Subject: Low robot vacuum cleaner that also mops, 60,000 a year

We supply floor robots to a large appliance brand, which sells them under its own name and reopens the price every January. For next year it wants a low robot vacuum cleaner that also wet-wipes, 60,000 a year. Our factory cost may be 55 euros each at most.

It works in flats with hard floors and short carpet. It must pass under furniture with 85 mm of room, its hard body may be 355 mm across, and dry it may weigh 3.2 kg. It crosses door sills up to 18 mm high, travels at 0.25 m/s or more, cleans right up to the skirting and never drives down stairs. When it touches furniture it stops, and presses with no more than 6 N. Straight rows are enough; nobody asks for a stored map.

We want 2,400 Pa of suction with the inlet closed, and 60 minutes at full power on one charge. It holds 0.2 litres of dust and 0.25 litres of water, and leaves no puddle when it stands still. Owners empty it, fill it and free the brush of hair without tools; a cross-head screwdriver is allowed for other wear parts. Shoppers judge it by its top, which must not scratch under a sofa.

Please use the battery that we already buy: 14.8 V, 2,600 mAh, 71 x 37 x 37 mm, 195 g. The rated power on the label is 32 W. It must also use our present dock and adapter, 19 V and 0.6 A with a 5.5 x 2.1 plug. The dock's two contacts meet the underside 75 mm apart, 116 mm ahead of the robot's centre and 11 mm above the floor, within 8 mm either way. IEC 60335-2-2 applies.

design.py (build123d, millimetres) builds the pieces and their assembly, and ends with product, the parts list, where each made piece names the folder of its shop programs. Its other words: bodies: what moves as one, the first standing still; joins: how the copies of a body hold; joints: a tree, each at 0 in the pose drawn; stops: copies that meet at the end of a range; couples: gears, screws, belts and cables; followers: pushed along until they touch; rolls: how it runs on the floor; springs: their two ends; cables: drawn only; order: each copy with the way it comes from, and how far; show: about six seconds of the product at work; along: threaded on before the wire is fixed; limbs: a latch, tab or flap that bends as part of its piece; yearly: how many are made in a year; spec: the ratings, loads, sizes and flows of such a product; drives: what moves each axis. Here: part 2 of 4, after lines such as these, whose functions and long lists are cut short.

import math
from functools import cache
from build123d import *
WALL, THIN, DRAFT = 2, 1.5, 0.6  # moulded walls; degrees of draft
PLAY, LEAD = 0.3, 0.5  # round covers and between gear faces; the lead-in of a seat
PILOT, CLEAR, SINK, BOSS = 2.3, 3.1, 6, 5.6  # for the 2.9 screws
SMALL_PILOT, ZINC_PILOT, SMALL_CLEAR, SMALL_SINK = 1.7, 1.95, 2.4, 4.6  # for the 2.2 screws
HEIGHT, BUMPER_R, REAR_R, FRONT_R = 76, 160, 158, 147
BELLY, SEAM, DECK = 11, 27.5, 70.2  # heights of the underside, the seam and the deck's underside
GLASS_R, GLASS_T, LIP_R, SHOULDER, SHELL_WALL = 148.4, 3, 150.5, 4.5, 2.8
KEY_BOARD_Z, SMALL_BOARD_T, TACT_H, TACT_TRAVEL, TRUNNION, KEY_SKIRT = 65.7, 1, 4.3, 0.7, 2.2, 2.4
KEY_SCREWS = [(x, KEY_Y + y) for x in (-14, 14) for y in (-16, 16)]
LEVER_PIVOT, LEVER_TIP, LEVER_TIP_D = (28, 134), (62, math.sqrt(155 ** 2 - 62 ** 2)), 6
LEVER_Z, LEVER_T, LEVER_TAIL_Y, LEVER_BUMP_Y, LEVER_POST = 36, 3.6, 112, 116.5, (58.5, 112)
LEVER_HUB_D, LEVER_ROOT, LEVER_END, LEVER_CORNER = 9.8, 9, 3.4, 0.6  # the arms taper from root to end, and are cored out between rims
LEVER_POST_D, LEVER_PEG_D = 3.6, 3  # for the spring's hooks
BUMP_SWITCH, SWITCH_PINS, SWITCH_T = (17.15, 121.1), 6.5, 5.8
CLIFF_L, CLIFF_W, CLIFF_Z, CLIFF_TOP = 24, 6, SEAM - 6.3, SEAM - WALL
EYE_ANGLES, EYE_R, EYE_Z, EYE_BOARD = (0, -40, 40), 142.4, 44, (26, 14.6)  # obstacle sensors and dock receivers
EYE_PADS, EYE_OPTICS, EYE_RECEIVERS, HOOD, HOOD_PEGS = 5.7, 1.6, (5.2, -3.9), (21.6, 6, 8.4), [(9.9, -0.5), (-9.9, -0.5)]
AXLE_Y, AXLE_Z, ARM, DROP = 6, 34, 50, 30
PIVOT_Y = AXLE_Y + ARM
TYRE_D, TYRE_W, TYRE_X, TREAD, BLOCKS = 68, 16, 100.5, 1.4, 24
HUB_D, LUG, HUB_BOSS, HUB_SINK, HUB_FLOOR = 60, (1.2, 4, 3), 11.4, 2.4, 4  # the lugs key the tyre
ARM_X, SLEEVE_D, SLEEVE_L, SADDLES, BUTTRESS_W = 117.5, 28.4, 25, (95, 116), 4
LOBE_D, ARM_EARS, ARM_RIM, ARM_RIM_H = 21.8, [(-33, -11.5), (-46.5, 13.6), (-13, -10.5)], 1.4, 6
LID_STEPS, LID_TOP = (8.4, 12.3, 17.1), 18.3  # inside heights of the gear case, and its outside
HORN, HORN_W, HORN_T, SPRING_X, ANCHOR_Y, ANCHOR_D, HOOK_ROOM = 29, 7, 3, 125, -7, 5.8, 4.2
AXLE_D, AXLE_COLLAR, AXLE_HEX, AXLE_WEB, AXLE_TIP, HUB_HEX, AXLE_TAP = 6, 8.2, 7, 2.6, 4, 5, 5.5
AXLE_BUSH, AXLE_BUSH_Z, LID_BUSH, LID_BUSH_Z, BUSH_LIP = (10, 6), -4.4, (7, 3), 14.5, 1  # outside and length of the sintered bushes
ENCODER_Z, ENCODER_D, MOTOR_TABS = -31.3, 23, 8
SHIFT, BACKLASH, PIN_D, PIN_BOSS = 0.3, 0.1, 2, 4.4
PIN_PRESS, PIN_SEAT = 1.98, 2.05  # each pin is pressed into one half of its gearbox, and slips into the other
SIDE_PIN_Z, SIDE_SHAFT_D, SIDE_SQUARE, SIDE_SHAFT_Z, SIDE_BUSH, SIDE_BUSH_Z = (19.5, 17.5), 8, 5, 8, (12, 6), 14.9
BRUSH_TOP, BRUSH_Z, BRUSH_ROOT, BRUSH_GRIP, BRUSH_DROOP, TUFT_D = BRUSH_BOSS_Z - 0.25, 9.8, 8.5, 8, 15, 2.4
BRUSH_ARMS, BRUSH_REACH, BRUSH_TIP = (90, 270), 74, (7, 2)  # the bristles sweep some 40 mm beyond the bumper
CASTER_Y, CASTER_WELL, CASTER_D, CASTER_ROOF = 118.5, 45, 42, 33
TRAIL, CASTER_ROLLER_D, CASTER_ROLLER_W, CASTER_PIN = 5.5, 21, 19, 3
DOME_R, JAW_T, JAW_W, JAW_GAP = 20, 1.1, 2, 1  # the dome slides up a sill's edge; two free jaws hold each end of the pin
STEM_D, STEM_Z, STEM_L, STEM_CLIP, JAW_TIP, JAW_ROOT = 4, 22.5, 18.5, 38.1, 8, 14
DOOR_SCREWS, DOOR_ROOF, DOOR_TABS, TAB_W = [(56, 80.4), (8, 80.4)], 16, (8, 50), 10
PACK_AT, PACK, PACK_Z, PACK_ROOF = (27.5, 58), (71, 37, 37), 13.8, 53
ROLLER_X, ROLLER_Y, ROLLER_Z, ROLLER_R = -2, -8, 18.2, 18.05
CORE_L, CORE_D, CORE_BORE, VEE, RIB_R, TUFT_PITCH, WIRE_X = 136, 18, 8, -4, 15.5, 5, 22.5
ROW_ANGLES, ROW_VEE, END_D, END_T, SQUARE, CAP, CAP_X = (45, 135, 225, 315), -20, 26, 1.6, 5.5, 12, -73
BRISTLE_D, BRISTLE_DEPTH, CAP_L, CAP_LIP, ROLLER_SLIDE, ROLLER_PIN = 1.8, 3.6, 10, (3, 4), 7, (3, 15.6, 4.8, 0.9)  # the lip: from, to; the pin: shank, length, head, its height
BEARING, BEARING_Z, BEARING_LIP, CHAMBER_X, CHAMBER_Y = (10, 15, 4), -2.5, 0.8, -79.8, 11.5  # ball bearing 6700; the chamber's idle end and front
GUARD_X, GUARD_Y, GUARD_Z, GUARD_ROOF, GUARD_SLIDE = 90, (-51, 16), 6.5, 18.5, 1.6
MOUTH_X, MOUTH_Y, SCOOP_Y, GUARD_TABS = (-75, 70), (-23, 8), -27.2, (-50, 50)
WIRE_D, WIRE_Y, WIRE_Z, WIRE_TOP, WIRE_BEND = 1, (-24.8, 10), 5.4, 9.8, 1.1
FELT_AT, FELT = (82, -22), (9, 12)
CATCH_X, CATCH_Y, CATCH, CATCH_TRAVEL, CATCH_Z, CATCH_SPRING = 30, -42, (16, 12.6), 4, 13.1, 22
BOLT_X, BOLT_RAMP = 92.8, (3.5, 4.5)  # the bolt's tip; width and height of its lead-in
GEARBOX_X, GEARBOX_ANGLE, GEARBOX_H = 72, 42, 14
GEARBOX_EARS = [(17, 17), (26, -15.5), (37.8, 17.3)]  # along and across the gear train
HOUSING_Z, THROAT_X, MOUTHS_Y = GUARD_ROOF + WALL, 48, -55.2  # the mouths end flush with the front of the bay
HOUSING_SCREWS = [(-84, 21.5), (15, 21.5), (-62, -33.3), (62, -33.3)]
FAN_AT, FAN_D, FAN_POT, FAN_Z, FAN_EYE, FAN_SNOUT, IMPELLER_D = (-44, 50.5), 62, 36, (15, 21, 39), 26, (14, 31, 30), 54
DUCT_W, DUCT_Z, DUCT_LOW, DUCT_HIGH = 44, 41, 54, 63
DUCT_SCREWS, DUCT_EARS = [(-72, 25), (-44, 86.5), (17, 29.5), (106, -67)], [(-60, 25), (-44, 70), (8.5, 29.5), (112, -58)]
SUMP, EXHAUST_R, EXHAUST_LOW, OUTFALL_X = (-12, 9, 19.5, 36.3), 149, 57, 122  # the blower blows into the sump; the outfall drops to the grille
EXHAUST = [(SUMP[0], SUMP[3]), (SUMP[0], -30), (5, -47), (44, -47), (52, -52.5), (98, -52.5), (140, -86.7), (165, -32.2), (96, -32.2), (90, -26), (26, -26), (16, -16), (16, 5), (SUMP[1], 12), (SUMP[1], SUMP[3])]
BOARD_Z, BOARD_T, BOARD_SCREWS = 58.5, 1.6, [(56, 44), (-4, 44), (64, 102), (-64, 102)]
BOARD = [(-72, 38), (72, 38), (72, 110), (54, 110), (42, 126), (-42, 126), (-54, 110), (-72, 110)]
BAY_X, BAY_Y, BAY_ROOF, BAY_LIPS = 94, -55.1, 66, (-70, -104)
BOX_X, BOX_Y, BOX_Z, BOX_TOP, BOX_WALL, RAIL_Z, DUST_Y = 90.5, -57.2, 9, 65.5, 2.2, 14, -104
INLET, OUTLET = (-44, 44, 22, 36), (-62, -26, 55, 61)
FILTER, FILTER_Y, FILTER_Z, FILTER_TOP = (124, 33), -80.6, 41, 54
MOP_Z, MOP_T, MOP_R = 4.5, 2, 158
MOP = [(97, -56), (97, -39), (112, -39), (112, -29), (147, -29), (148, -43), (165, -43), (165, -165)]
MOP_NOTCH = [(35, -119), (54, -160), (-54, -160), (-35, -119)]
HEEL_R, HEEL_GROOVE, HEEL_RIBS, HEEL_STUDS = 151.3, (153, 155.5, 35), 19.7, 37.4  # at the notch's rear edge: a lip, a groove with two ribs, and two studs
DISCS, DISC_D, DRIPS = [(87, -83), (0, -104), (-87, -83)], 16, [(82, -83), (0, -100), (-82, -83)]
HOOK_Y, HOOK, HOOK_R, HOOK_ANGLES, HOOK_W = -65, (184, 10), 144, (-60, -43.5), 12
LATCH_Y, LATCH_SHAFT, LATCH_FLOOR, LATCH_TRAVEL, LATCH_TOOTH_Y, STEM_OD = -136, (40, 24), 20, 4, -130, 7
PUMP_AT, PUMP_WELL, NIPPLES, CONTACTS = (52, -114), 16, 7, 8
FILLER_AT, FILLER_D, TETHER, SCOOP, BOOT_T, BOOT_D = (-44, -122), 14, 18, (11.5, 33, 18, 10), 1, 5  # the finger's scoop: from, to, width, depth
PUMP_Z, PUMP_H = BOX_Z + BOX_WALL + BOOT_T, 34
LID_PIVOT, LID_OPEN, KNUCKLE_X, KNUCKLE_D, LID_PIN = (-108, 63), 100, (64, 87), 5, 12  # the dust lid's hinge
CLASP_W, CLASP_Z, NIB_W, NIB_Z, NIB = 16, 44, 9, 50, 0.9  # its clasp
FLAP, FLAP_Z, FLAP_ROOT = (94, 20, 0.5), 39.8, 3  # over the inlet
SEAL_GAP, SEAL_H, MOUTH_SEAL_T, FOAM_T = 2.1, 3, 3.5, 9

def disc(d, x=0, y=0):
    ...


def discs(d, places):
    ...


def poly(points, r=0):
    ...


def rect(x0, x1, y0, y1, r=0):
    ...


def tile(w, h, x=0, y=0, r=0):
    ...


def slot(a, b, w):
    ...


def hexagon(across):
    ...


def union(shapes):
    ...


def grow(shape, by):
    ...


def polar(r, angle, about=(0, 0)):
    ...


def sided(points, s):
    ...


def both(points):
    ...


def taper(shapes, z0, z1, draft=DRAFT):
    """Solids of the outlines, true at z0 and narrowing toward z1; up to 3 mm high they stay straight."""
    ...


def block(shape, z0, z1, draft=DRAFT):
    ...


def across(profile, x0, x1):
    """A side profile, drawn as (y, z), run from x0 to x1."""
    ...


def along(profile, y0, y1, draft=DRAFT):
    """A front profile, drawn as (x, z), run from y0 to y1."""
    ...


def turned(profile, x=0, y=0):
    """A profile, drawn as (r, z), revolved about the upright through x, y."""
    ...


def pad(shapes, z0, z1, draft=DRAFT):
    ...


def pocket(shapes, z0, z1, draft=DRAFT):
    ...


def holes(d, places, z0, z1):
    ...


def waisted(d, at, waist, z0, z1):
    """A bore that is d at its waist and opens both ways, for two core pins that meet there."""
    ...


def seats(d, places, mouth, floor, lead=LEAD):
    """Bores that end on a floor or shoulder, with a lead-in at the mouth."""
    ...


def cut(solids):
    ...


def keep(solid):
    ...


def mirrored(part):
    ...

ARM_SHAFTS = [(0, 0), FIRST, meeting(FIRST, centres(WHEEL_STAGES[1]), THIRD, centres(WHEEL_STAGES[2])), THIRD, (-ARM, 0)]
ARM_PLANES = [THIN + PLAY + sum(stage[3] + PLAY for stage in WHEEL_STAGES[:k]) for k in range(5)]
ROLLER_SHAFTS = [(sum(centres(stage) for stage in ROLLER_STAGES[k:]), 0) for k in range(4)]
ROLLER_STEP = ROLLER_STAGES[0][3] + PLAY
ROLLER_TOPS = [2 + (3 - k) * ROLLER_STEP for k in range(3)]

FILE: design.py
@cache
def make_bumper_lever_l():
    """Both arms are deep at the hub: the spring loads them for good, and what they bend is lost to the switch."""
    tip, tail = (LEVER_TIP[0] - LEVER_PIVOT[0], LEVER_TIP[1] - LEVER_PIVOT[1]), (0, LEVER_TAIL_Y - LEVER_PIVOT[1])
    way, root, end = math.degrees(math.atan2(tip[1], tip[0])), LEVER_ROOT / 2, LEVER_END / 2
    elbow = polar(root, way - 90, polar(LEVER_ROOT, way))
    arms = poly([polar(root, way + 90), (-end, 0), (-end, tail[1]), (end, tail[1]), elbow, polar(end, way - 90, tip), polar(end, way + 90, tip)])
    with BuildPart() as lever:
        pad(union([arms, disc(LEVER_HUB_D), disc(LEVER_TIP_D, *tip), disc(LEVER_END, *tail), disc(4, -1, LEVER_BUMP_Y - LEVER_PIVOT[1])]), 0, LEVER_T)
        pocket(grow(grow(arms, -THIN - LEVER_CORNER), LEVER_CORNER) - disc(LEVER_HUB_D), LEVER_T, WALL)
        holes(BOSS + 0.55, [(0, 0)], 0, LEVER_T)
        holes(2.6, [tip], 0, LEVER_T)
        pad(disc(LEVER_PEG_D, *tail), LEVER_T, 7)
    return lever.part


def make_bumper_lever_r():
    return mirrored(make_bumper_lever_l())


# ---- Wheel arms, drawn about the motor's face with z outward

def lobes(step, by=0):
    """The gear case's inside at one of its three heights, grown by a wall."""
    motor = [disc(12 + 2 * by), slot((0, -8.5), (0, 8.5), 5.4 + 2 * by)]
    tall = [disc(13 + 2 * by, *ARM_SHAFTS[3]), disc(LOBE_D + 2 * by, *ARM_SHAFTS[4])]
    return union(tall if step == 2 else discs(LOBE_D + 2 * by, ARM_SHAFTS[1:]) + (motor if step == 0 else []))


def arm_outline(by):
    return union([lobes(0, 1.4 + by), *discs(BOSS + 2 * by, ARM_EARS)])


ARM_PINS = [(0.1, 12), (1.6, 12), (2.2, 16)]  # where each pin starts, and its length; the first ends on the sleeve's wall


@cache
def make_arm_case_l():
    with BuildPart() as case:
        pad(union([arm_outline(ARM_RIM), disc(SLEEVE_D), slot((0, 0), (0, HORN), HORN_W)]), 0, THIN)
        pad(arm_outline(ARM_RIM), THIN, ARM_RIM_H)  # stiffens the arm and laps the lid
        pocket(arm_outline(0.1), THIN, ARM_RIM_H, -3)  # opens as a lead-in
        pad(slot((0, 16.4), (0, HORN), HORN_W), THIN, HORN_T)
        pad(slot((0, 16.4), (0, HORN - 8), HORN_W), HORN_T, HORN_T + 2)
        pad(disc(ANCHOR_D + 0.1, 0, HORN), HORN_T, SPRING_X - ARM_X + HOOK_ROOM)
        pad([disc(SLEEVE_D) - disc(24.6)], 0, -SLEEVE_L)
        pad(disc(AXLE_BUSH[0] + 3.6, -ARM), 0, AXLE_BUSH_Z - BUSH_LIP)
        for at, z, (start, _) in zip(ARM_SHAFTS[1:4], ARM_PLANES, ARM_PINS):
            pad(disc(PIN_BOSS, *at), THIN, z - 0.1)
            cut(seats(PIN_PRESS, [at], z - 0.1, start, 0.3))
        cut(seats(AXLE_BUSH[0] - 0.08, ARM_SHAFTS[4:], THIN, AXLE_BUSH_Z))
        holes(AXLE_D + 0.6, ARM_SHAFTS[4:], AXLE_BUSH_Z - BUSH_LIP, AXLE_BUSH_Z)
        holes(6.5, [(0, 0)], 0, THIN)
        holes(2.2, [(0, 8.5), (0, -8.5)], 0, THIN)
        holes(SMALL_CLEAR, ARM_EARS, 0, THIN)
        pocket(disc(PILOT + 0.1, 0, HORN), 12, 0, 0.7)
    return case.part


def make_arm_case_r():
    return mirrored(make_arm_case_l())


@cache
def make_arm_lid_l():
    with BuildPart() as lid:
        pad(arm_outline(0), THIN, LID_STEPS[0] + THIN, 1)
        for step in (1, 2):
            pad(lobes(step, 1.4 - 0.15 * step), LID_STEPS[step - 1], min(LID_STEPS[step] + THIN, LID_TOP), 1)
        pocket(lobes(0), THIN, LID_STEPS[0], 1)
        for step in (1, 2):
            pocket(lobes(step, -0.15 * step), LID_STEPS[step - 1], LID_STEPS[step], 1)
        for at, z, step, (start, length) in zip(ARM_SHAFTS[1:4], ARM_PLANES[2:], (1, 1, 2), ARM_PINS):
            pad(disc(PIN_BOSS, *at), LID_STEPS[step] + 0.5, z - 0.2)
            pad(disc(PIN_BOSS, *at), LID_STEPS[step] + 0.5, min(start + length + 1.1, LID_TOP))
            cut(seats(PIN_SEAT, [at], z - 0.2, start + length + 0.1, 0.4))
        pad(disc(LID_BUSH[0] + 2.8, -ARM), LID_STEPS[2] + 0.3, LID_BUSH_Z + 0.1)
        cut(seats(LID_BUSH[0] - 0.06, ARM_SHAFTS[4:], LID_BUSH_Z + 0.1, LID_BUSH_Z + LID_BUSH[1], 0.3))
        holes(AXLE_TIP + 0.6, ARM_SHAFTS[4:], LID_BUSH_Z, LID_TOP)
        pocket(discs(SMALL_PILOT + 0.1, ARM_EARS), THIN, LID_STEPS[0], 0.8)
    return lid.part


def make_arm_lid_r():
    return mirrored(make_arm_lid_l())


# Along the axle: its tapped end in the hub, journal, collar, the gear's hexagon, and the tip that runs in the lid
AXLE_STEPS = [TYRE_X - ARM_X + HUB_FLOOR, AXLE_BUSH_Z - BUSH_LIP, ARM_PLANES[0], ARM_PLANES[3], ARM_PLANES[3] + AXLE_WEB, LID_BUSH_Z + LID_BUSH[1]]


def make_wheel_axle():
    end, journal, collar, gear, tip, top = AXLE_STEPS
    with BuildPart() as axle:
        for outline, z0, z1 in ((hexagon(HUB_HEX), end, journal), (disc(AXLE_D), journal, collar), (disc(AXLE_COLLAR), collar, gear), (hexagon(AXLE_HEX), gear, tip), (disc(AXLE_TIP), tip, top)):
            pad(outline, z0, z1, 0)
        chamfer(axle.edges().sort_by(Axis.Z)[-1], 0.4)
        holes(3, [(0, 0)], end, end + AXLE_TAP)  # M3
        cut(turned(poly([(0, end), (1.25, end), (1.25, end + AXLE_TAP + 1.5), (0, end + AXLE_TAP + 2.25)])))
    return axle.part


@cache
def make_wheel_hub():
    middle, (high, wide, long) = TYRE_W / 2, LUG
    with BuildPart() as hub:
        pad(disc(HUB_D), middle, 0, 1.2)
        pad(disc(HUB_D), middle, TYRE_W, 1.2)
        pad([Rot(0, 0, 360 * k / BLOCKS) * tile(2 * high, wide, HUB_D / 2) for k in range(BLOCKS)], middle - long / 2, middle + long / 2)
        pocket(disc(HUB_D - 3.8), TYRE_W, 1.8)
        pad(disc(10.4), 1, HUB_BOSS)
        pad([Rot(0, 0, 60 * k) * rect(4, HUB_D / 2 - 1.5, -0.6, 0.6) for k in range(6)], 1, 9)
        pocket(hexagon(HUB_HEX + 0.02), HUB_FLOOR, HUB_BOSS, -0.5)
        cut(turned(poly([(0, HUB_BOSS), (HUB_HEX / 2 + 0.9, HUB_BOSS), (HUB_HEX / 2 - 0.1, HUB_BOSS - 1), (0, HUB_BOSS - 1)])))  # lead-in
        holes(6.4, [(0, 0)], 0, HUB_SINK)
        holes(3.2, [(0, 0)], 0, HUB_FLOOR)
    return hub.part


def make_tyre():
    r, edge = TYRE_D / 2, TYRE_W / 2
    chevron = poly([(2, 0), (4.4, 3.8), (-1.6, 3.8), (-4, 0), (-1.6, -3.8), (4.4, -3.8)])
    sides = [poly([(2.2, k * 4.8), (3.2, k * edge), (-3, k * edge), (-4, k * 4.8)]) for k in (1, -1)]
    with BuildPart() as tyre:
        pad(disc(TYRE_D - 2 * TREAD), -edge, edge, 0)
        with PolarLocations(0, BLOCKS):
            add([across(chevron, r - 2.2, r + 1), *[Rot(0, 0, 180 / BLOCKS) * across(side, r - 2.2, r + 1) for side in sides]])
        keep(turned(poly([(0, -edge), (r - 0.6, -edge), (r, 1.5 - edge), (r, edge - 1.5), (r - 0.6, edge), (0, edge)])))
        pocket(disc(HUB_D - 1), -edge, edge, 0)
        cut(Pos(0, 0, -edge) * make_wheel_hub())  # moulded over the hub and its lugs, at its running size
    return tyre.part


def tube(outer, inner, length):
    with BuildPart() as part:
        pad(disc(outer) - disc(inner), 0, length, 0)
    return part.part


# Springs: wire, outside, active coils, free length, fitted length, ends
# Hooked springs are wound without initial tension, and measured inside their hooks, which bear on the posts' far faces
WHEEL_SPRING = (0.8, 8, 23, 32, PIVOT_Y - ANCHOR_Y + ANCHOR_D, "hooks")  # 17.9 N, or 10.4 N at the axle; 6.3 N with the wheel dropped
LEVER_SPRING = (0.4, 4.5, 25, 18, LEVER_POST[0] - LEVER_PIVOT[0] + (LEVER_POST_D + LEVER_PEG_D) / 2, "hooks")  # 2.4 N each, or 3.4 N at the bumper
CATCH_COIL = (0.4, 4, 16, 29, CATCH_SPRING, "closed")
LATCH_COIL = (0.7, 10, 10, 52, BOX_TOP - 2.1 - LATCH_FLOOR - WALL, "closed")


def spring(wire, outer, coils, free, fitted, ends):
    return tube(outer, outer - 2 * wire, fitted)


def make_wheel_spring():
    return spring(*WHEEL_SPRING)


def make_lever_spring():
    return spring(*LEVER_SPRING)


def make_catch_spring():
    return spring(*CATCH_COIL)


def make_latch_spring():
    return spring(*LATCH_COIL)


# ---- Caster, drawn about its swivel axis

def caster_bowl(t):
    r, low = CASTER_D / 2 - t, 7.5 + t
    with BuildSketch() as profile:
        add(poly([(0, low), (r - 0.25, low), (r, 29), (0, 29)]))
        fillet(profile.vertices().sort_by_distance((r, low))[0], DOME_R - t)
    return turned(profile.sketch)


def jaw_room(t):
    return tile(26.6 + 2 * t, CASTER_PIN + 2 * (JAW_T + JAW_GAP + t), 0, -TRAIL, t)


def caster_fork(t):
    return [block(tile(CASTER_ROLLER_W + 1.4 + 2 * t, CASTER_ROLLER_D + 1.8 + 2 * t, 0, -TRAIL, 3 + t), 6, STEM_Z + t),
            block(jaw_room(t), 6, JAW_ROOT + t)]


def make_caster_cup():
    z, cheek = CASTER_ROLLER_D / 2, CASTER_ROLLER_W / 2 + 0.7
    with BuildPart() as cup:
        add(caster_bowl(0) - caster_bowl(1.6))
        add(union(caster_fork(1.6)) & caster_bowl(0.8))
        add(block(jaw_room(1.6), STEM_Z, JAW_TIP) - caster_bowl(0.8))  # a raised frame round each pair of jaws
        cut(caster_fork(0))
        pad([tile(JAW_W, CASTER_PIN + 2 * JAW_T, k * (cheek + JAW_W / 2), -TRAIL) for k in (1, -1)], JAW_ROOT, JAW_TIP)
        cut(across(disc(CASTER_PIN + 0.02, -TRAIL, z) + poly([(-TRAIL - 1.2, z), (-TRAIL - 1.2, z - 1.3), (-TRAIL - 2, 6), (-TRAIL + 2, 6), (-TRAIL + 1.2, z - 1.3), (-TRAIL + 1.2, z)]), -13.2, 13.2))
        pad(disc(8), STEM_Z + 1, CASTER_ROOF - 2)
        holes(STEM_D - 0.06, [(0, 0)], STEM_Z, CASTER_ROOF)
    return cup.part


def barrel(r, half, end):
    with BuildSketch() as profile:
        with BuildLine():
            ThreePointArc((end, -half), (r, 0), (end, half))
            Polyline((end, half), (0, half), (0, -half), (end, -half))
        make_face()
    return turned(profile.sketch)


def make_caster_roller():
    half = CASTER_ROLLER_W / 2
    with BuildPart() as roller:
        add(barrel(CASTER_ROLLER_D / 2, half, 7.8))
        for k in (1, -1):
            pocket(disc(13.4) - disc(6.2), k * half, k)
        waisted(CASTER_PIN + 0.12, (0, 0), 0, -half, half)
    return roller.part


def make_caster_stem():
    with BuildPart() as stem:
        pad(disc(STEM_D), 0, STEM_L, 0)
        chamfer(stem.edges().sort_by(Axis.Z)[-1], 0.3)
        pad(disc(6.5), 0, -1.2)
        pocket(disc(STEM_D + 1) - disc(3.2), STEM_CLIP - STEM_Z, STEM_CLIP - STEM_Z + 0.65)  # for an E-clip DIN 6799 3.2
    return stem.part


# ---- Side brush

def brush_arms():
    """The place of each tuft: z runs along it."""
    return [Rot(0, 0, angle) * Pos(BRUSH_ROOT, 0, BRUSH_Z) * Rot(0, 90 + BRUSH_DROOP, 0) for angle in BRUSH_ARMS]


def brush_blank():
    with BuildPart() as hub:
        pad(disc(22), BRUSH_TOP, BRUSH_TOP - 1.6)
        pad(disc(8.6), BRUSH_TOP, SIDE_SHAFT_Z - 1.8)
        pad([Rot(0, 0, angle) * rect(BRUSH_ROOT - 2, BRUSH_ROOT + BRUSH_GRIP - 0.5, -2.3, 2.3) for angle in BRUSH_ARMS], BRUSH_TOP, SIDE_SHAFT_Z - 2.6)
        pocket(tile(SIDE_SQUARE + 0.1, SIDE_SQUARE + 0.1), BRUSH_TOP, SIDE_SHAFT_Z)
        holes(SMALL_CLEAR, [(0, 0)], 0, BRUSH_TOP)
    return hub.part


def make_brush_hub():
    with BuildPart() as hub:
        add(brush_blank())
        cut([place * turned(poly([(0, -0.72), (TUFT_D / 2, 0), (TUFT_D / 2, 9), (0, 9)])) for place in brush_arms()])
    return hub.part


def make_brush_tuft():
    droop, (wide, thick) = math.radians(BRUSH_DROOP), BRUSH_TIP
    r0, z0 = BRUSH_ROOT + BRUSH_GRIP * math.cos(droop), BRUSH_Z - BRUSH_GRIP * math.sin(droop)
    fall, run = z0 - thick / 2 - 0.02, BRUSH_REACH - r0
    power, local = run * math.tan(droop) / fall, (Pos(BRUSH_ROOT, 0, BRUSH_Z) * Rot(0, 90 + BRUSH_DROOP, 0)).inverse()
    sections = []
    for t in (0, 0.2, 0.4, 0.6, 0.8, 1):
        slope = math.degrees(math.atan(math.tan(droop) * (1 - t) ** (power - 1)))
        place = local * Pos(r0 + t * run, 0, z0 - fall * (1 - (1 - t) ** power)) * Rot(0, 90 + slope, 0)
        with BuildSketch(Plane(place)) as section:
            Ellipse((TUFT_D + 0.1 + t * (thick - TUFT_D - 0.1)) / 2, (TUFT_D + 0.2 + t * (wide - TUFT_D - 0.2)) / 2)
        sections.append(section.sketch)
    with BuildPart() as bundle:
        loft(sections)
        pad(disc(TUFT_D + 0.08), 0, BRUSH_GRIP, 0)  # packed tight in its hole
    return bundle.part


# ---- Roller, drawn along x about its middle

def tuft_places():
    """For one row: z runs outward along each tuft; a gap is left at each guard wire."""
    xs = [k * (TUFT_PITCH / 2 + TUFT_PITCH * n) for k in (1, -1) for n in range(13)]
    return [Pos(x) * Rot(ROW_VEE * (4 * abs(x) / CORE_L - 1), 0, 0) for x in sorted(xs) if abs(x) != WIRE_X]


def core_bores():
    return [Plane.YZ * block(disc(CORE_BORE), k * CORE_L / 2, k) for k in (1, -1)]


def core_blank():
    half = CORE_L / 2
    vee = poly([(-half, -VEE - 1), (0, VEE - 1), (half, -VEE - 1), (half, 1 - VEE), (0, VEE + 1), (-half, 1 - VEE)])
    with BuildPart() as core:
        rib = block(vee, 5, RIB_R + 1)
        add([rib, Rot(180, 0, 0) * rib])
        keep(across(disc(2 * RIB_R), -half + 0.5, half - 0.5))
        cut([Pos(k * WIRE_X) * Rot(0, 90, 0) * turned(poly([(0, -1.3), (RIB_R + 1, -1.9), (RIB_R + 1, 1.9), (0, 1.3)])) for k in (1, -1)])
        add(across(disc(CORE_D), -half, half))
        cut(core_bores())
    return core.part


def make_roller_core():
    with BuildPart() as core:
        add(core_blank())
        floor = CORE_D / 2 - BRISTLE_DEPTH  # blind holes, two diameters deep
        hole = turned(poly([(0, floor - 0.3 * BRISTLE_D), (BRISTLE_D / 2, floor), (BRISTLE_D / 2, CORE_D / 2 + 0.2), (0, CORE_D / 2 + 0.2)]))
        cut([Rot(row, 0, 0) * place * hole for row in ROW_ANGLES for place in tuft_places()])
    return core.part


def make_bristle_row():
    floor = CORE_D / 2 - BRISTLE_DEPTH
    tuft = turned(poly([(0, floor), (BRISTLE_D / 2, floor), (BRISTLE_D / 2, CORE_D / 2 + 0.2), (2.2, ROLLER_R), (0, ROLLER_R)]))
    with BuildPart() as row:
        add([place * tuft for place in tuft_places()])
    return row.part


def roller_end():
    with BuildPart() as end:
        pad(disc(END_D), 0, END_T)
        pad(disc(8.6), END_T, END_T + 1)  # for the felt washer
        pad(disc(CORE_BORE - 0.02), 0, -6)  # locates it for welding
    return end.part


def make_drive_end():
    """Its square drives by a short land and tapers beyond it, so that the roller tilts into its socket."""
    land = GEARBOX_X + 1 - ROLLER_X - CORE_L / 2
    with BuildPart() as end:
        add(roller_end())
        pad(tile(SQUARE, SQUARE, r=0.6), END_T, land)
        extrude(end.faces().sort_by(Axis.Z)[-1], 2.2, taper=14)
        pocket(disc(CORE_BORE - 3.4), -6, END_T - 0.5)
        holes(2.4, [(0, 0)], 0, land + 0.5)
    return end.part


PIN_FLOOR = -4.4  # of the roller pin's hole in the idle end


def make_idle_end():
    with BuildPart() as end:
        add(roller_end())
        cut(seats(ROLLER_PIN[0] - 0.03, [(0, 0)], END_T + 1, PIN_FLOOR))
    return end.part


def make_roller_pin():
    """Its head keeps the bearing cap on the roller."""
    d, length, head, high = ROLLER_PIN
    with BuildPart() as pin:
        pad(disc(d), 0, length, 0)
        chamfer(pin.edges().sort_by(Axis.Z)[0], 0.3)
        pad(disc(head), length, length + high)
    return pin.part


def cap_recess():
    return block(disc(6), 0, CAP_LIP[0])

def make_bearing_cap():
    """It reaches past the chamber's end into the housing's seat, and has its bush there."""
    with BuildPart() as cap:
        pad(tile(CAP, CAP, r=2), 0, CAP_L)
        cut(seats(5.94, [(0, 0)], CAP_L, CAP_LIP[1]))  # for a sintered bush 3 x 6 x 4
        cut(cap_recess())
        holes(3.6, [(0, 0)], *CAP_LIP)
    return cap.part


def make_felt_washer():
    return tube(20, 8.4, 1)


# ---- Roller housing and gearbox

GEARBOX = Plane.YZ.location * Pos(ROLLER_Y, ROLLER_Z, GEARBOX_X) * Rot(0, 0, GEARBOX_ANGLE)


def gearbox_bosses():
    return [tuple((GEARBOX * Pos(*ear)).position)[1:] for ear in GEARBOX_EARS[:2]]


def roller_room(t):
    """The brush chamber, its throat to the container and the bearing cap's seat, grown by t."""
    r, z = ROLLER_R + 1.5 + t, HOUSING_Z - (0 if t == WALL else 1)
    arch = across(disc(2 * r, ROLLER_Y, ROLLER_Z), -100, 100) & block(rect(CHAMBER_X - t, GEARBOX_X - WALL + t, -40, 20), z, 45)
    throat = block(rect(WALL - THROAT_X - t, THROAT_X - WALL + t, MOUTHS_Y - (0 if t == WALL else 3), ROLLER_Y), z, ROLLER_Z + r - 0.4)
    seat = block(rect(-GUARD_X - t, CAP_X, ROLLER_Y - CAP / 2 - 0.1 - t, ROLLER_Y + CAP / 2 + 0.1 + t), z, ROLLER_Z + CAP / 2 + 0.1 + t)
    return [arch, throat, seat]


def drive_notch():
    return across(disc(BEARING[1] + 3.4, ROLLER_Y, ROLLER_Z), GEARBOX_X - 5, GEARBOX_X + 3)


def make_roller_housing():
    with BuildPart() as housing:
        pad(union([rect(-GUARD_X, GEARBOX_X, -37.5, 19), rect(60, GEARBOX_X, 0, 25), *discs(8, HOUSING_SCREWS[:2])]), HOUSING_Z, HOUSING_Z + WALL)
        add(roller_room(WALL))
        add([block(rect(GEARBOX_X - 8.5, GEARBOX_X, y - BOSS / 2, y + BOSS / 2), max(z - 6, HOUSING_Z), z + BOSS / 2) for y, z in gearbox_bosses()])
        cut([*roller_room(0), drive_notch()])
        cut([across(disc(PILOT, *at), GEARBOX_X - 7.2, GEARBOX_X) for at in gearbox_bosses()])
        holes(CLEAR, HOUSING_SCREWS, HOUSING_Z, HOUSING_Z + WALL)
    return housing.part


def gearbox_outline(by=0):
    return union([disc(d + 2 * by, *at) for d, at in zip((22, 20.2, 20.2, 16.4), ROLLER_SHAFTS)])


def gearbox_ears():
    return [slot((x, 0), (x, y), 7) for x, y in GEARBOX_EARS]


def make_roller_gear_case():
    motor = ROLLER_SHAFTS[0][0]
    with BuildPart() as case:
        pad(gearbox_outline(1.4) + gearbox_ears(), 0, THIN)
        pad(disc(BOSS + 0.4, *GEARBOX_EARS[2]), 0, -7)
        for at, top in zip(ROLLER_SHAFTS[1:3], ROLLER_TOPS):
            pad(disc(PIN_BOSS, *at), THIN, top - 2 * ROLLER_STEP + PLAY - 0.1)
            cut(seats(PIN_PRESS, [at], top - 2 * ROLLER_STEP + PLAY - 0.1, 0, 0.3))
        pad((gearbox_outline() - gearbox_outline(-1.4)) & rect(11, 33, -15, 15), THIN, THIN + 3.2, 4)  # pilots the lid
        pad(disc(BEARING[1] + 3), 0, BEARING_Z - BEARING_LIP)
        cut(seats(BEARING[1] - 0.06, [(0, 0)], THIN, BEARING_Z, 0.3))
        holes(BEARING[1] - 1.6, [(0, 0)], BEARING_Z - BEARING_LIP, BEARING_Z)
        holes(10.15, [(motor, 0)], 0, THIN)
        holes(2.8, [(motor, 8), (motor, -8)], 0, THIN)
        holes(CLEAR, GEARBOX_EARS[:2], 0, THIN)
        holes(PILOT, GEARBOX_EARS[2:], -7, THIN)
    return case.part


def make_roller_gear_lid():
    with BuildPart() as lid:
        pad(gearbox_ears(), THIN, 2 * THIN)
        pad(gearbox_outline(1.4), THIN, GEARBOX_H, 1)
        pocket(gearbox_outline(0.1), THIN, GEARBOX_H - THIN, 1)
        for at, top in zip(ROLLER_SHAFTS[1:3], ROLLER_TOPS):
            pad(disc(PIN_BOSS, *at), GEARBOX_H - 1, top + 0.1)
            pad(disc(PIN_BOSS, *at), GEARBOX_H - 1, GEARBOX_H + 1.2)
            cut(seats(PIN_SEAT, [at], top + 0.1, GEARBOX_H + 0.1))
        pad(disc(6.6), GEARBOX_H - 1, ROLLER_TOPS[1] + 0.4, 1)
        cut(seats(3.95, [(0, 0)], ROLLER_TOPS[1] + 0.4, GEARBOX_H - 1.1, 0.3))
        holes(CLEAR, GEARBOX_EARS, THIN, 2 * THIN)
    return lid.part


# ---- Guard

def guard_tray(t):
    rear, front = GUARD_Y
    profile = poly([(front + 1, 20), (front + 1, BELLY + 0.6 + t), (front - 6, GUARD_Z + t), (-33, GUARD_Z + t), (rear - 1, BELLY - 0.3 + t), (rear - 1, 20)])
    return block(rect(t - GUARD_X, GUARD_X - t, rear + t, front - t, 2.4 - t), BELLY + WALL, GUARD_Z - 1) & across(profile, -100, 100)


def wire_places():
    return [(ROLLER_X + k * WIRE_X, y) for k in (1, -1) for y in WIRE_Y]


def make_guard():
    top, keeper, (w, h) = BELLY + WALL, CATCH_Z + 2.1, CATCH
    with BuildPart() as guard:
        add(guard_tray(0) - guard_tray(1.6))
        # A wall all round the brush chamber rises to the roof; its idle end keeps the roller in its socket
        end, walls = CAP_X - CAP_L - 0.1, (SCOOP_Y - 1.6, CHAMBER_Y + 1.6)
        ribs = taper(rect(end - 1.6, GUARD_X, *walls) - rect(end, GUARD_X - 1.6, SCOOP_Y, CHAMBER_Y), top, GUARD_ROOF - 0.15)
        ribs += taper(rect(end - 1.7, GUARD_X - 1, walls[0] - 0.1, walls[1] + 0.1) - rect(end + 0.1, GUARD_X, SCOOP_Y + 0.1, CHAMBER_Y - 0.1), GUARD_Z, top)
        ribs += [across(poly([(MOUTH_Y[0] - 0.3, GUARD_Z + 1), (MOUTH_Y[0] - 0.3, GUARD_Z + 1.6), (SCOOP_Y - 0.3, 14), (SCOOP_Y - 0.3, GUARD_Z + 1)]), *MOUTH_X)]
        ribs += taper([rect(CAP_X - CAP_L - 0.5, CAP_X - CAP_L + 2, ROLLER_Y - 7, ROLLER_Y + 7)], GUARD_Z, ROLLER_Z - CAP / 2 - 0.05)  # carries the bearing cap
        ribs += taper(discs(3.4, [at for at in wire_places() if at[1] > 0]), GUARD_Z, WIRE_TOP + 1.2)
        for s in (1, -1):
            seat = CATCH_X - CATCH_SPRING
            ribs += taper([rect(s * 52, s * 84, CATCH_Y + k * 4.2, CATCH_Y + k * 5.7) for k in (1, -1)], GUARD_Z, keeper)
            ribs += taper(rect(s * (seat - 1.5), s * 23, CATCH_Y - 3.8, CATCH_Y + 3.8) - rect(s * (seat - 0.07), s * 24, CATCH_Y - 2.3, CATCH_Y + 2.3), GUARD_Z, keeper)
            ribs += taper(tile(1.5, 9, s * 56, CATCH_Y), GUARD_Z, top)
        add(union(ribs) & (guard_tray(0.8) + block(tile(200, 200), top, 30, 0)))
        y = GUARD_Y[1]
        add([across(poly([(y - 1.6, top), (y - 1.6, top + 1.8), (y + 2, top + 1.8), (y + 2, top + 0.3), (y, top + 0.1), (y, top)]), x - TAB_W / 2, x + TAB_W / 2) for x in GUARD_TABS])
        pocket(rect(*MOUTH_X, *MOUTH_Y), GUARD_Z, GUARD_Z + 2)
        cut(across(poly([(-33, GUARD_Z), (GUARD_Y[0] - 1, BELLY + 0.1), (GUARD_Y[0] - 1, GUARD_Z)]), *MOUTH_X))  # the slope behind the mouth lies deeper between its cheeks
        pocket([rect(s * (CATCH_X - CATCH_TRAVEL), s * (CATCH_X + w), CATCH_Y - h / 2 - 0.2, CATCH_Y + h / 2 + 0.2, 1) for s in (1, -1)], GUARD_Z, top, 0)
        holes(WIRE_D + 0.08, wire_places(), GUARD_Z - 1, WIRE_TOP)
    return guard.part


def make_guard_catch():
    (w, h), tip, (ramp, rise) = CATCH, BOLT_X - CATCH_X, BOLT_RAMP
    with BuildPart() as catch:
        pad(rect(0, w, -h / 2, h / 2, 1), 0, -5)
        pad([rect(0, w, -h / 2, h / 2, 1), rect(1, tip - ramp, -4, 4)], 0, 1.9)
        add(along(poly([(tip - ramp - 1, 0), (tip, 0), (tip, 0.4), (tip - ramp, 0.4 + rise), (tip - ramp - 0.9, 0.4 + rise)]), -4, 4, 0))  # nose, with its lead-in
        pocket(rect(2.6, w - 1.3, 1.3 - h / 2, h / 2 - 1.3, 0.8), -5, -0.6)  # for a fingertip
        add(across(disc(2.8), -2.5, 1))
    return catch.part


def make_catch_keeper():
    with BuildPart() as keeper:
        pad(tile(168, 11.4, r=1), 0, THIN)
    return keeper.part


def make_guard_wire():
    with BuildPart() as wire:
        with BuildLine(Plane.YZ) as path:
            FilletPolyline((WIRE_Y[0], WIRE_TOP), (WIRE_Y[0], WIRE_Z), (WIRE_Y[1], WIRE_Z), (WIRE_Y[1], WIRE_TOP), radius=WIRE_BEND)
        with BuildSketch(Plane((0, WIRE_Y[0], WIRE_TOP))):
            Circle(WIRE_D / 2)
        sweep()
    return wire.part


LIP = [(-25.6, GUARD_Z), (-30, GUARD_Z), (-30, GUARD_Z - 1.2), (-27.4, GUARD_Z - 1.7), (-23.2, 1), (-22.4, 1.7), (-25.6, GUARD_Z - 1.7)]


def make_guard_lip():
    with BuildPart() as lip:
        add(across(poly(LIP), *MOUTH_X))
    return lip.part


def flat(outline, thickness):
    with BuildPart() as sheet:
        extrude(outline, thickness, (0, 0, 1))
    return sheet.part


def make_guard_pad():
    return flat(tile(*FELT, r=1), 1)


# ---- Air path

def duct_plan(t=0, past=0):
    x, y = FAN_AT
    return rect(x - DUCT_W / 2 + t, x + DUCT_W / 2 - t, MOUTHS_Y - past, y) + disc(DUCT_W - 2 * t, x, y)


def duct_room(t):
    profile = poly([(-70, 30), (-70, DUCT_HIGH - t), (-42, DUCT_HIGH - t), (8, DUCT_LOW - t), (90, DUCT_LOW - t), (90, 30)])
    return block(duct_plan(t, 4 if t else 0), DUCT_Z + THIN, DUCT_HIGH + 1) & across(profile, -100, 0)


def make_duct():
    with BuildPart() as duct:
        add(duct_room(0))
        cut(duct_room(THIN))
        pad(disc(3, FAN_AT[0] - 14, FAN_AT[1] - 6), DUCT_LOW - 1, BOARD_Z)  # under the main board's corner
    return duct.part


def exhaust_plan(t=0, past=0):
    return grow(poly(EXHAUST), -t) & disc(2 * (EXHAUST_R + past))


def exhaust_room(t):
    profile = poly([(-100, 30), (-100, DUCT_HIGH - t), (-26, DUCT_HIGH - t), (8, EXHAUST_LOW - t), (40, EXHAUST_LOW - t), (40, 30)])
    return block(exhaust_plan(t, 4 if t else 0), DUCT_Z + THIN, DUCT_HIGH + 1) & across(profile, -20, 170)


def sump_plan(t=0):
    return grow(rect(*SUMP), -t)


def wells(t):
    """What hangs under the floor, t inside its outer faces: the sump, open to the blower, and the outfall, open to the grille."""
    sump = sump_plan(t) + rect(SUMP[0] - 1, SUMP[0] + 5, SUMP[2] + t, SUMP[3] - t) if t else sump_plan()
    outfall = exhaust_plan(t, 4 if t else 0) & rect(OUTFALL_X + t, 170, -100, 0)
    return [block(sump, DUCT_Z + THIN, FAN_Z[1] + t), block(outfall, DUCT_Z + THIN, SEAM + 0.5 + t)]


def make_exhaust_duct():
    with BuildPart() as duct:
        add(exhaust_room(0))
        cut(exhaust_room(THIN))
        pad(rect(SUMP[0], SUMP[0] + THIN, SUMP[2] + THIN + 0.1, SUMP[3] - THIN - 0.1), DUCT_Z + THIN, FAN_Z[2] - THIN)  # shuts the sump above the blower's snout
    return duct.part


def make_duct_floor():
    top = DUCT_Z + THIN
    with BuildPart() as floor:
        pad(union([duct_plan(), disc(DUCT_W + 4, *FAN_AT), exhaust_plan(), rect(FAN_AT[0], 0, -28, 10), *[slot(root, at, 9) for root, at in zip(DUCT_EARS, DUCT_SCREWS)]]), DUCT_Z, top)
        pad(duct_plan(THIN + 0.1, -1) - duct_plan(THIN + 1.2, 1), top, top + THIN)  # these locate the ducts for welding
        pad((exhaust_plan(THIN + 0.1) - exhaust_plan(THIN + 1.2)) & rect(-20, OUTFALL_X - 1, -100, SUMP[2] - 1), top, top + THIN)
        add(wells(0))
        cut(wells(THIN))
        holes(FAN_EYE + 2, [FAN_AT], DUCT_Z, top)
        holes(CLEAR, DUCT_SCREWS, DUCT_Z, top)
    return floor.part


def make_fan_mount():
    with BuildPart() as mount:
        pad(disc(FAN_POT + 4.6), 0, FAN_Z[1] - BELLY - WALL, 0)
        holes(FAN_POT - 0.4, [(0, 0)], WALL, 10)
        holes(FAN_POT - 12, [(0, 0)], 0, WALL)
    return mount.part


def make_fan_seal():
    return tube(DUCT_W, FAN_EYE + 2, 3)


def make_snout_seal():
    w, h = FAN_SNOUT[1] - FAN_SNOUT[0], FAN_Z[2] - FAN_Z[1]
    return flat(tile(w + 2 * THIN, h + 2 * THIN, r=1) - tile(w - 2 * THIN, h - 2 * THIN, r=0.5), 3)


def make_exhaust_foam():
    """Between the exhaust duct's mouth and the grille."""
    inner = REAR_R - SHELL_WALL
    return flat(Pos(-inner) * ((disc(2 * inner) - disc(2 * EXHAUST_R - 2)) & poly([(0, 0), polar(200, -10.5), polar(200, 10.5)])), FOAM_T)


def make_battery_pad():
    return flat(tile(44, 26, r=2), 3)


def make_mouth_seal():
    return flat(union([grow(rect(*INLET), 4.5), rect(OUTLET[0] - 4.5, OUTLET[1] + 4.5, INLET[3], OUTLET[3] + 4)]) - [rect(*INLET, 1), rect(*OUTLET, 1)], MOUTH_SEAL_T)


# ---- Container

def box_plan(t=0, front=BOX_Y):
    return rect(t - BOX_X, BOX_X - t, -170, front) & disc(2 * (REAR_R - t))


def dust_plan(by=0):
    return rect(2.2 - BOX_X - by, BOX_X - 2.2 + by, DUST_Y - by, BOX_Y - THIN + by, max(3 + by, 0.4))


def seal_skirt():
    return dust_plan(-SEAL_GAP) - dust_plan(-SEAL_GAP - 1.2)


def make_chamber_seal():
    """Round the filter frame and round the lid; the chamber's wall squeezes it by 30%."""
    return flat(dust_plan(0.85) - dust_plan(-SEAL_GAP), SEAL_H)


def tether_end():
    return FILLER_AT[0], FILLER_AT[1] - TETHER


def box_sinks(t):
    """The hollows that open upward, grown by t: pump well, latch shaft, thumb recess, filler, its scoop, the lid's hinges and the dust chamber."""
    (x, y), (near, far, wide, deep), knuckle = FILLER_AT, SCOOP, KNUCKLE_D / 2 + 0.5
    rooms = [(tile(PUMP_WELL, PUMP_WELL, *PUMP_AT, 2), BOX_Z + BOX_WALL), (tile(*LATCH_SHAFT, 0, LATCH_Y, 3), LATCH_FLOOR + WALL), (rect(-16, 16, -165, LATCH_Y), 46),
             (disc(FILLER_D + 10, x, y), BOX_TOP - 2.5), (slot(FILLER_AT, tether_end(), 9), BOX_TOP - 2.5), (rect(x - far, x - near + 1, y - wide / 2, y + wide / 2, 4), BOX_TOP - deep),
             *[(rect(s * (KNUCKLE_X[0] - PLAY), s * (KNUCKLE_X[1] + PLAY), LID_PIVOT[0] - knuckle, DUST_Y - 1.2), LID_PIVOT[1] - knuckle) for s in (1, -1)], (dust_plan(), BOX_Z + BOX_WALL)]
    return [block(grow(plan, t), BOX_TOP, floor - t) for plan, floor in (rooms[:-1] if t == BOX_WALL else rooms)]


def hinge_bore(s, d, x0, x1):
    return across(disc(d, *LID_PIVOT), s * x0, s * x1)


def box_mouths():
    return [along(rect(*mouth, 1), BOX_Y + 0.1, BOX_Y - 2.8) for mouth in (INLET, OUTLET)]


@cache
def make_container():
    with BuildPart() as box:
        pad(box_plan(front=-50), RAIL_Z, BOX_TOP)
        pad(box_plan(front=-50), RAIL_Z, BOX_Z)
        pad(rect(0.5 - BAY_X, BAY_X - 0.5, -118, -50), BELLY + WALL + 0.05, RAIL_Z + 1)  # rails
        keep(block(rect(-100, 100, -170, BOX_Y), 0, HEIGHT, 0))
        sleeve = block(grow(tile(*LATCH_SHAFT, 0, LATCH_Y, 3), BOX_WALL - 0.5), LATCH_FLOOR + 1, BOX_Z)
        cut(block(box_plan(BOX_WALL, DUST_Y - 1.2), BOX_Z, BOX_TOP - BOX_WALL) - [*box_sinks(BOX_WALL), sleeve])
        cut(box_sinks(0))
        pocket(tile(LATCH_SHAFT[0] - 1, LATCH_SHAFT[1] - 1, 0, LATCH_Y, 2.5), BOX_Z, LATCH_FLOOR)
        pocket([rect(-100, 100, DUST_Y - 1, -50), tile(PUMP_WELL + 2, PUMP_WELL + 3, PUMP_AT[0], PUMP_AT[1] + 0.5)], BOX_TOP, BOX_TOP - THIN)  # for the lid and the pump's cover
        pad([tile(6, 2.2, s * (BOX_X - 4.4), FILTER_Y + k * 13) for s in (1, -1) for k in (1, -1)], BOX_Z + 1, FILTER_TOP - THIN - SEAL_H)  # under the filter frame
        pocket([rect(s * (KNUCKLE_X[0] - PLAY), s * (KNUCKLE_X[1] + PLAY), LID_PIVOT[0], DUST_Y) for s in (1, -1)], BOX_TOP, BOX_TOP - THIN)
        cut([hinge_bore(s, PIN_D + 0.2, KNUCKLE_X[1], BOX_X) for s in (1, -1)])
        add(across(poly([(BOX_Y - 0.5, NIB_Z), (BOX_Y + NIB, NIB_Z), (BOX_Y + NIB, NIB_Z + 0.5), (BOX_Y - 0.5, NIB_Z + 3.5)]), -NIB_W / 2, NIB_W / 2))  # for the lid's clasp
        ribs = [disc(14, 0, LATCH_Y), tile(1.2, LATCH_SHAFT[1], 0, LATCH_Y), *[tile(4, 1.2, s * (LATCH_SHAFT[0] / 2 - 1), LATCH_Y + k * 1.7) for s in (1, -1) for k in (1, -1)]]
        pad(union(ribs) - disc(10.6, 0, LATCH_Y), LATCH_FLOOR + 0.5, LATCH_FLOOR - 7)  # collar round the latch's screw, and the shaft's ribs
        holes(STEM_OD - 0.25, [(0, LATCH_Y)], LATCH_FLOOR, LATCH_FLOOR + WALL)
        holes(FILLER_D, [FILLER_AT], BOX_TOP - 5, BOX_TOP)
        holes(3, [tether_end()], BOX_TOP - 5, BOX_TOP)
        holes(BOOT_D, [(PUMP_AT[0], PUMP_AT[1] + k * NIPPLES / 2) for k in (1, -1)], BOX_Z, BOX_Z + BOX_WALL)
        cut(box_mouths())
    return box.part


def mop_outline():
    return poly([*MOP, *sided(MOP, -1)[::-1]], 1.5) & disc(2 * MOP_R)


def water_channel(w):
    outlet = (PUMP_AT[0], PUMP_AT[1] + NIPPLES / 2)
    return union([slot(DRIPS[0], DRIPS[1], w), slot(DRIPS[1], DRIPS[2], w), slot(outlet, (outlet[0], -90), w), disc(w + 1, *outlet)])


def make_mop_plate():
    top, outline = MOP_Z + MOP_T, mop_outline()
    with BuildPart() as plate:
        pad(outline, MOP_Z, top)
        wings = (outline - grow(outline, -2.2)) - rect(-BOX_X - 0.5, BOX_X + 0.5, -170, -50)
        pad(wings, top, BELLY - 0.5)
        pad([rect(s * 134, s * 135.4, -84, -43) & disc(2 * REAR_R) for s in (1, -1)] + [rect(s * 134, s * 149, -44.4, -43) for s in (1, -1)], top, BOX_Z)
        pad([box_plan() - box_plan(BOX_WALL, BOX_Y - BOX_WALL), water_channel(5.6) - water_channel(3), grow(poly(MOP_NOTCH, 4), MOP_T) & box_plan()], top, BOX_Z)
        tank = rect(-100, 100, -170, DUST_Y - 4) - box_plan(BOX_WALL + 1.3)
        pad(box_plan(1) & tank, top, BOX_Z)
        pad(box_plan(BOX_WALL + 0.15) & tank, BOX_Z, BOX_Z + THIN)  # locates the container for welding
        keep(turned(poly([(0, MOP_Z), (MOP_R - 1.8, MOP_Z), (MOP_R + 0.2, BOX_Z), (MOP_R + 0.2, BELLY), (0, BELLY)])))
        pocket(poly(MOP_NOTCH, 4), MOP_Z, BOX_Z - MOP_T)
        pocket(tile(LATCH_SHAFT[0] - 1, LATCH_SHAFT[1] - 1, 0, LATCH_Y, 2.5), BOX_Z - MOP_T, BOX_Z)
        notch, (r0, r1, half) = BOX_Z - MOP_T, HEEL_GROOVE
        studs = both([(HEEL_STUDS, -math.sqrt(((r0 + r1) / 2) ** 2 - HEEL_STUDS ** 2))])
        pad([(disc(2 * HEEL_R + 1.2) - disc(2 * HEEL_R - 1.2)) & grow(poly(MOP_NOTCH, 4), 0.5), *discs(4, studs)], notch, notch - 0.8)
        holes(1.6, studs, notch - 0.8, notch)
        pocket(((disc(2 * r1) - disc(2 * r0)) & rect(-half, half, -170, 0)) - [tile(2, 20, k * HEEL_RIBS, -r0) for k in (1, -1)], notch, notch + 0.6)
        holes(DISC_D + 0.2, DISCS, MOP_Z, MOP_Z + 0.5)
        holes(1.2, DRIPS, MOP_Z, top)
    return plate.part


def clasp_window():
    return along(rect(-NIB_W / 2 - 0.5, NIB_W / 2 + 0.5, NIB_Z - 0.1, NIB_Z + 3.4), BOX_Y + 4, BOX_Y, 0)


def make_dust_lid():
    z, (y, axis), face = BOX_TOP - THIN, LID_PIVOT, BOX_Y + 0.15
    with BuildPart() as lid:
        pad(rect(0.6 - BOX_X, BOX_X - 0.6, DUST_Y, BOX_Y, 1) + rect(-CLASP_W / 2, CLASP_W / 2, BOX_Y - 1, face + THIN), z, BOX_TOP)
        pad(seal_skirt(), z, z - SEAL_H)
        pad([tile(8, 1.4, s * (FILTER[0] / 2 + 1), FILTER_Y + k * 13) for s in (1, -1) for k in (1, -1)], z, FILTER_TOP)  # hold the filter and its frame down
        for s in (1, -1):
            add(across(union([disc(KNUCKLE_D, y, axis), rect(y, y + KNUCKLE_D / 2, axis, BOX_TOP), rect(y, DUST_Y + 1, z, BOX_TOP)]), s * KNUCKLE_X[0], s * KNUCKLE_X[1]))
            cut(hinge_bore(s, PIN_PRESS, BOX_X - 0.6 - LID_PIN, KNUCKLE_X[1]))
        pad(rect(-CLASP_W / 2, CLASP_W / 2, face, face + THIN), z, CLASP_Z)  # the clasp, which a fingertip draws off the nib by its lip and lifts
        pad(rect(0.4 - CLASP_W / 2, CLASP_W / 2 - 0.4, face + 0.5, face + 7), CLASP_Z, CLASP_Z + THIN)
        cut(clasp_window())
    return lid.part


def make_inlet_flap():
    """Suction bends it open; it springs back when the fan stops, and keeps the dirt in."""
    return flat(rect(-FLAP[0] / 2, FLAP[0] / 2, -FLAP[1], 0, 1), FLAP[2])


def filter_room(t=0):
    return block(tile(FILTER[0] + 0.4 + 2 * t, FILTER[1] + 0.4 + 2 * t, 0, FILTER_Y, 1 + t), FILTER_TOP, FILTER_Z + THIN - t)


def make_filter_frame():
    with BuildPart() as frame:
        pad(dust_plan(-0.5), FILTER_TOP, FILTER_TOP - THIN)
        pad(seal_skirt(), FILTER_TOP - THIN, FILTER_TOP - THIN - SEAL_H)
        pad([tile(16, 1.8, s * 74, FILTER_Y) for s in (1, -1)], FILTER_TOP, BOX_TOP - THIN - 0.3)  # to lift it by
        add(filter_room(THIN))
        cut(filter_room())
        pocket([tile(18, 13, 20.2 * (k - 2.5), FILTER_Y + j * 7.5, 1) for k in range(6) for j in (1, -1)], FILTER_Z, FILTER_Z + THIN)
    return frame.part


def make_filter_foam():
    return flat(tile(*FILTER, r=1), 3)  # the element's frame squeezes it to 2, and seals on it


def latch_room(t=0):
    w, h = LATCH_SHAFT
    return block(tile(w - 0.8 - 2 * t, h - 0.62 - 2 * t, 0, 0, 2.8 - t), 50, BOX_TOP - 0.5 - t)


def make_latch():
    top, y = BOX_TOP - 0.5, LATCH_TOOTH_Y - LATCH_Y
    with BuildPart() as latch:
        add(latch_room())
        pad(Pos(0, -LATCH_Y) * (rect(-15, 15, -165, LATCH_Y - 5) & disc(2 * REAR_R - 1.4)), 50, 52)  # thumb tab
        cut(latch_room(1.6))
        pad(disc(STEM_OD + 0.35), top - 1, LATCH_FLOOR)
        add(across(poly([(y - 2, top - 1), (y - 2, top + 3), (y - 1.2, top + 3), (y + 2, top + 0.4), (y + 2, top - 1)]), -7, 7))  # tooth, with its lead-in
        pocket(disc(4), top, LATCH_FLOOR + 10)
        holes(PILOT, [(0, 0)], LATCH_FLOOR, top - 5)
    return latch.part


def make_filler_plug():
    with BuildPart() as plug:
        pad(disc(FILLER_D + 4), 0, 2.2)
        pad(slot((0, 0), (-SCOOP[0] - 4, 0), 11), 0, 1.8)  # pull tab, over the scoop
        pad(slot((0, 0), (0, -TETHER), 6.4), 0, 1.2)
        add(turned(poly([(0, 0), (1.6, 0), (1.6, -BOX_WALL - 0.1), (2, -BOX_WALL - 0.5), (1, -5), (0, -5)]), 0, -TETHER))  # the tether's stud
        r = FILLER_D / 2
        add(turned(poly([(r - 1.7, 0), (r + 0.35, 0), (r + 0.35, -BOX_WALL - 0.1), (r + 0.65, -BOX_WALL - 0.6), (r - 0.2, -5), (r - 1.7, -5)])))  # with a bead under the tank's roof
        holes(0.8, [(0, 0)], 0, 2.2)  # lets air in as the pump draws
    return plug.part


def make_pump_boot():
    """The pump squeezes its flange to BOOT_T, and its two sleeves by a fifth."""
    nipples, free = [(0, k * NIPPLES / 2) for k in (1, -1)], BOOT_T + 0.2
    with BuildPart() as boot:
        pad(tile(13, 14, r=2), 0, free)
        pad(discs(BOOT_D + 0.3, nipples), 0, -BOX_WALL)
        holes(2.8, nipples, -BOX_WALL, free)
    return boot.part


def make_pump_cover():
    """Its two legs carry the pump while it is wired, and then hold it down in its boot."""
    top = PUMP_Z + PUMP_H - BOX_TOP
    with BuildPart() as lid:
        pad([rect(-2, 2, k * 4.6, k * 7.7) for k in (1, -1)], -THIN, top)
        pad([rect(-1.8, 1.8, k * 6.03, k * 7.5) for k in (1, -1)], top, top - 8)
        pad(tile(PUMP_WELL + 1.7, PUMP_WELL + 1.7), -THIN, -0.4)
        pad(tile(PUMP_WELL - 0.15, PUMP_WELL - 0.15, r=2) - tile(PUMP_WELL - 2.4, PUMP_WELL - 2.4, r=1), -THIN, -THIN - 2)
        holes(2.08, [(k * CONTACTS / 2, 0) for k in (1, -1)], -THIN, 0)
    return lid.part


def make_outlet_disc():
    return flat(disc(DISC_D), 1.5)


def make_hook_strip():
    return flat(tile(*HOOK, r=0.5), 1)


def make_hook_patch():
    with BuildSketch() as outline:
        span = HOOK_ANGLES[1] - HOOK_ANGLES[0]
        SlotArc(Edge.make_three_point_arc(*[polar(HOOK_R, 90 + k * span / 2, (0, -HOOK_R)) for k in (-1, 0, 1)]), HOOK_W)
    return flat(outline.sketch, 1)


# ---- Boards

def board(outline, thickness, d=0, places=()):
    return flat(outline - discs(d, places) if d else outline, thickness)


def make_main_board():
    return board(poly(BOARD), BOARD_T, SMALL_CLEAR, BOARD_SCREWS)


KEY_BOARD = (-18, 18, 53, 116)


def make_key_board():
    return board(rect(*KEY_BOARD), SMALL_BOARD_T, SMALL_CLEAR, KEY_SCREWS)


WIRE_PITCH, SENSOR_PADS, ENCODER_PADS, KEY_PADS = 3.6, -1.2, -6.2, (-10, 63)  # where the leads are soldered
SENSOR_BOARD = (CLIFF_L - 1.6, CLIFF_W - 0.4, 1.5)  # length, width, corner radius


def make_sensor_board():
    return board(tile(*SENSOR_BOARD[:2], r=SENSOR_BOARD[2]), SMALL_BOARD_T)


def make_eye_board():
    return board(tile(*EYE_BOARD, r=1), SMALL_BOARD_T, 1.3, HOOD_PEGS)


def make_encoder_board():
    return board(disc(ENCODER_D) - disc(7), SMALL_BOARD_T, 2.2, [(k * MOTOR_TABS, 0) for k in (1, -1)])


# ---- Bought parts, modelled to their outside sizes

def can(d, length, boss, boss_h, shaft, screws, thread, tabs):
    """A brushed motor with its front on z = 0."""
    with BuildPart() as motor:
        pad(disc(d), 0, 2.5 - length, 0)
        fillet(motor.edges().sort_by(Axis.Z)[-1], 0.8)
        pad(disc(d - 1), 2.5 - length, -length)
        pad([disc(boss)], 0, boss_h)
        pad([disc(6), *[tile(2, 0.4, 0, k * tabs) for k in (1, -1)]], -length, -length - 2.5)
        holes(shaft + 0.04, [(0, 0)], boss_h, -length - 2.5)
        holes(thread, [(screws, 0), (-screws, 0)], 0, -3)
    return motor.part


def rod(d, z0, z1, edge=0.2):
    with BuildPart() as shaft:
        pad(disc(d), z0, z1, 0)
        chamfer(shaft.edges().filter_by(GeomType.CIRCLE), edge)
    return shaft.part


def screw(d, length, head, high, point):
    with BuildPart() as part:
        add(turned(poly([(0, -length), (d / 2 - point * 0.4, -length), (d / 2, point - length), (d / 2, 0), (head / 2, 0), (head / 2, 0.55 * high), (0.33 * head, high), (0, high)])))
        pocket(tile(0.55 * head, 0.13 * head) + tile(0.13 * head, 0.55 * head), high, 0.4 * high)
    return part.part


def make_switch_case():
    with BuildPart() as case:
        pad(rect(-6.4, 6.4, -1.5, 5, 0.4), 0, SWITCH_T, 0)
        holes(2, [(k * SWITCH_PINS / 2, 0) for k in (1, -1)], 0, SWITCH_T)
        pocket([rect(-2.9, -0.1, 2, 5), disc(1.3, *SWITCH_HINGE)], 1.2, SWITCH_T - 1.2, 0)
        pad([rect(x - 0.25, x + 0.25, -5, -1.5) for x in (-5.08, 0, 5.08)], 2.3, 3.5)
    return case.part


SWITCH_HINGE, SWITCH_LIFT = (-5.4, 5.3), 12.5


def make_switch_lever():
    with BuildPart() as lever:
        pad(disc(1.2) + rect(0, 10.8, -0.15, 0.15), 1.3, SWITCH_T - 1.3, 0)
    return lever.part


def make_tact_case():
    with BuildPart() as case:
        pad(tile(6, 6), 0, 3.5, 0)
        holes(3.6, [(0, 0)], 3.5, 2)
    return case.part


def make_rocker_housing():
    with BuildPart() as housing:
        pad(tile(15, 10.5), 0, 1.5)
        pad(tile(13.5, 8.5), 0, -10.5, 0)
        pocket(tile(11.2, 6.8), 1.5, -5.5, 0)
        pad([tile(0.8, 2.8, x) for x in (0, 5)], -10.5, -16.5, 0)
    return housing.part


def make_rocker():
    with BuildPart() as rocker:
        add(along(disc(10.8) & poly([(0, 1), (5.5, 2.1), (5.5, -2), (-5.5, -2), (-5.5, 2.1)]), -3.35, 3.35, 0))
    return rocker.part


def make_jack():
    with BuildPart() as jack:
        add(turned(poly([(0, -13), (3.25, -13), (3.25, -8), (4, -8), (4, 0), (5, 0), (5, 2), (2.85, 2), (2.85, -7), (1, -7), (1, 0), (0, 0)])))
    return jack.part


def make_jack_nut():
    return flat(hexagon(13) - disc(8), 4)


def make_e_clip():
    return flat(disc(7) - [disc(3.2), poly([(0, -1.3), (4, -2.2), (4, 2.2), (0, 1.3)])], 0.6)


def make_blower():
    pot, low, high = FAN_Z
    outer = disc(FAN_D) + rect(FAN_SNOUT[0], FAN_D / 2, 0, FAN_SNOUT[2])
    with BuildPart() as blower:
        pad(disc(FAN_POT), pot, low, 0)
        pad(outer, low, high, 0)
        pocket(disc(FAN_D - 3, 0, 0) + rect(FAN_SNOUT[0] + THIN, FAN_D / 2 - THIN, 0, FAN_SNOUT[2]), low + THIN, high - THIN, 0)
        holes(FAN_EYE, [(0, 0)], high - THIN, high)
        holes(3.05, [(0, 0)], pot + 1, low + THIN)
    return blower.part


def make_impeller():
    pot, low, high = FAN_Z
    with BuildPart() as impeller:
        pad(disc(3), pot + 1.1, low + 6, 0)
        pad(disc(IMPELLER_D), low + 2, low + 3.2)
        with PolarLocations(0, 9):
            pad(slot((12, 0), (22, -14), 1), low + 3.2, high - 3.4, 0)
        pad(disc(IMPELLER_D) - disc(FAN_EYE), high - 3.4, high - 2.2)
    return impeller.part


def make_battery():
    with BuildPart() as pack:
        add(across(tile(PACK[1], PACK[2], 0, PACK[2] / 2, 9), -PACK[0] / 2, PACK[0] / 2))
    return pack.part
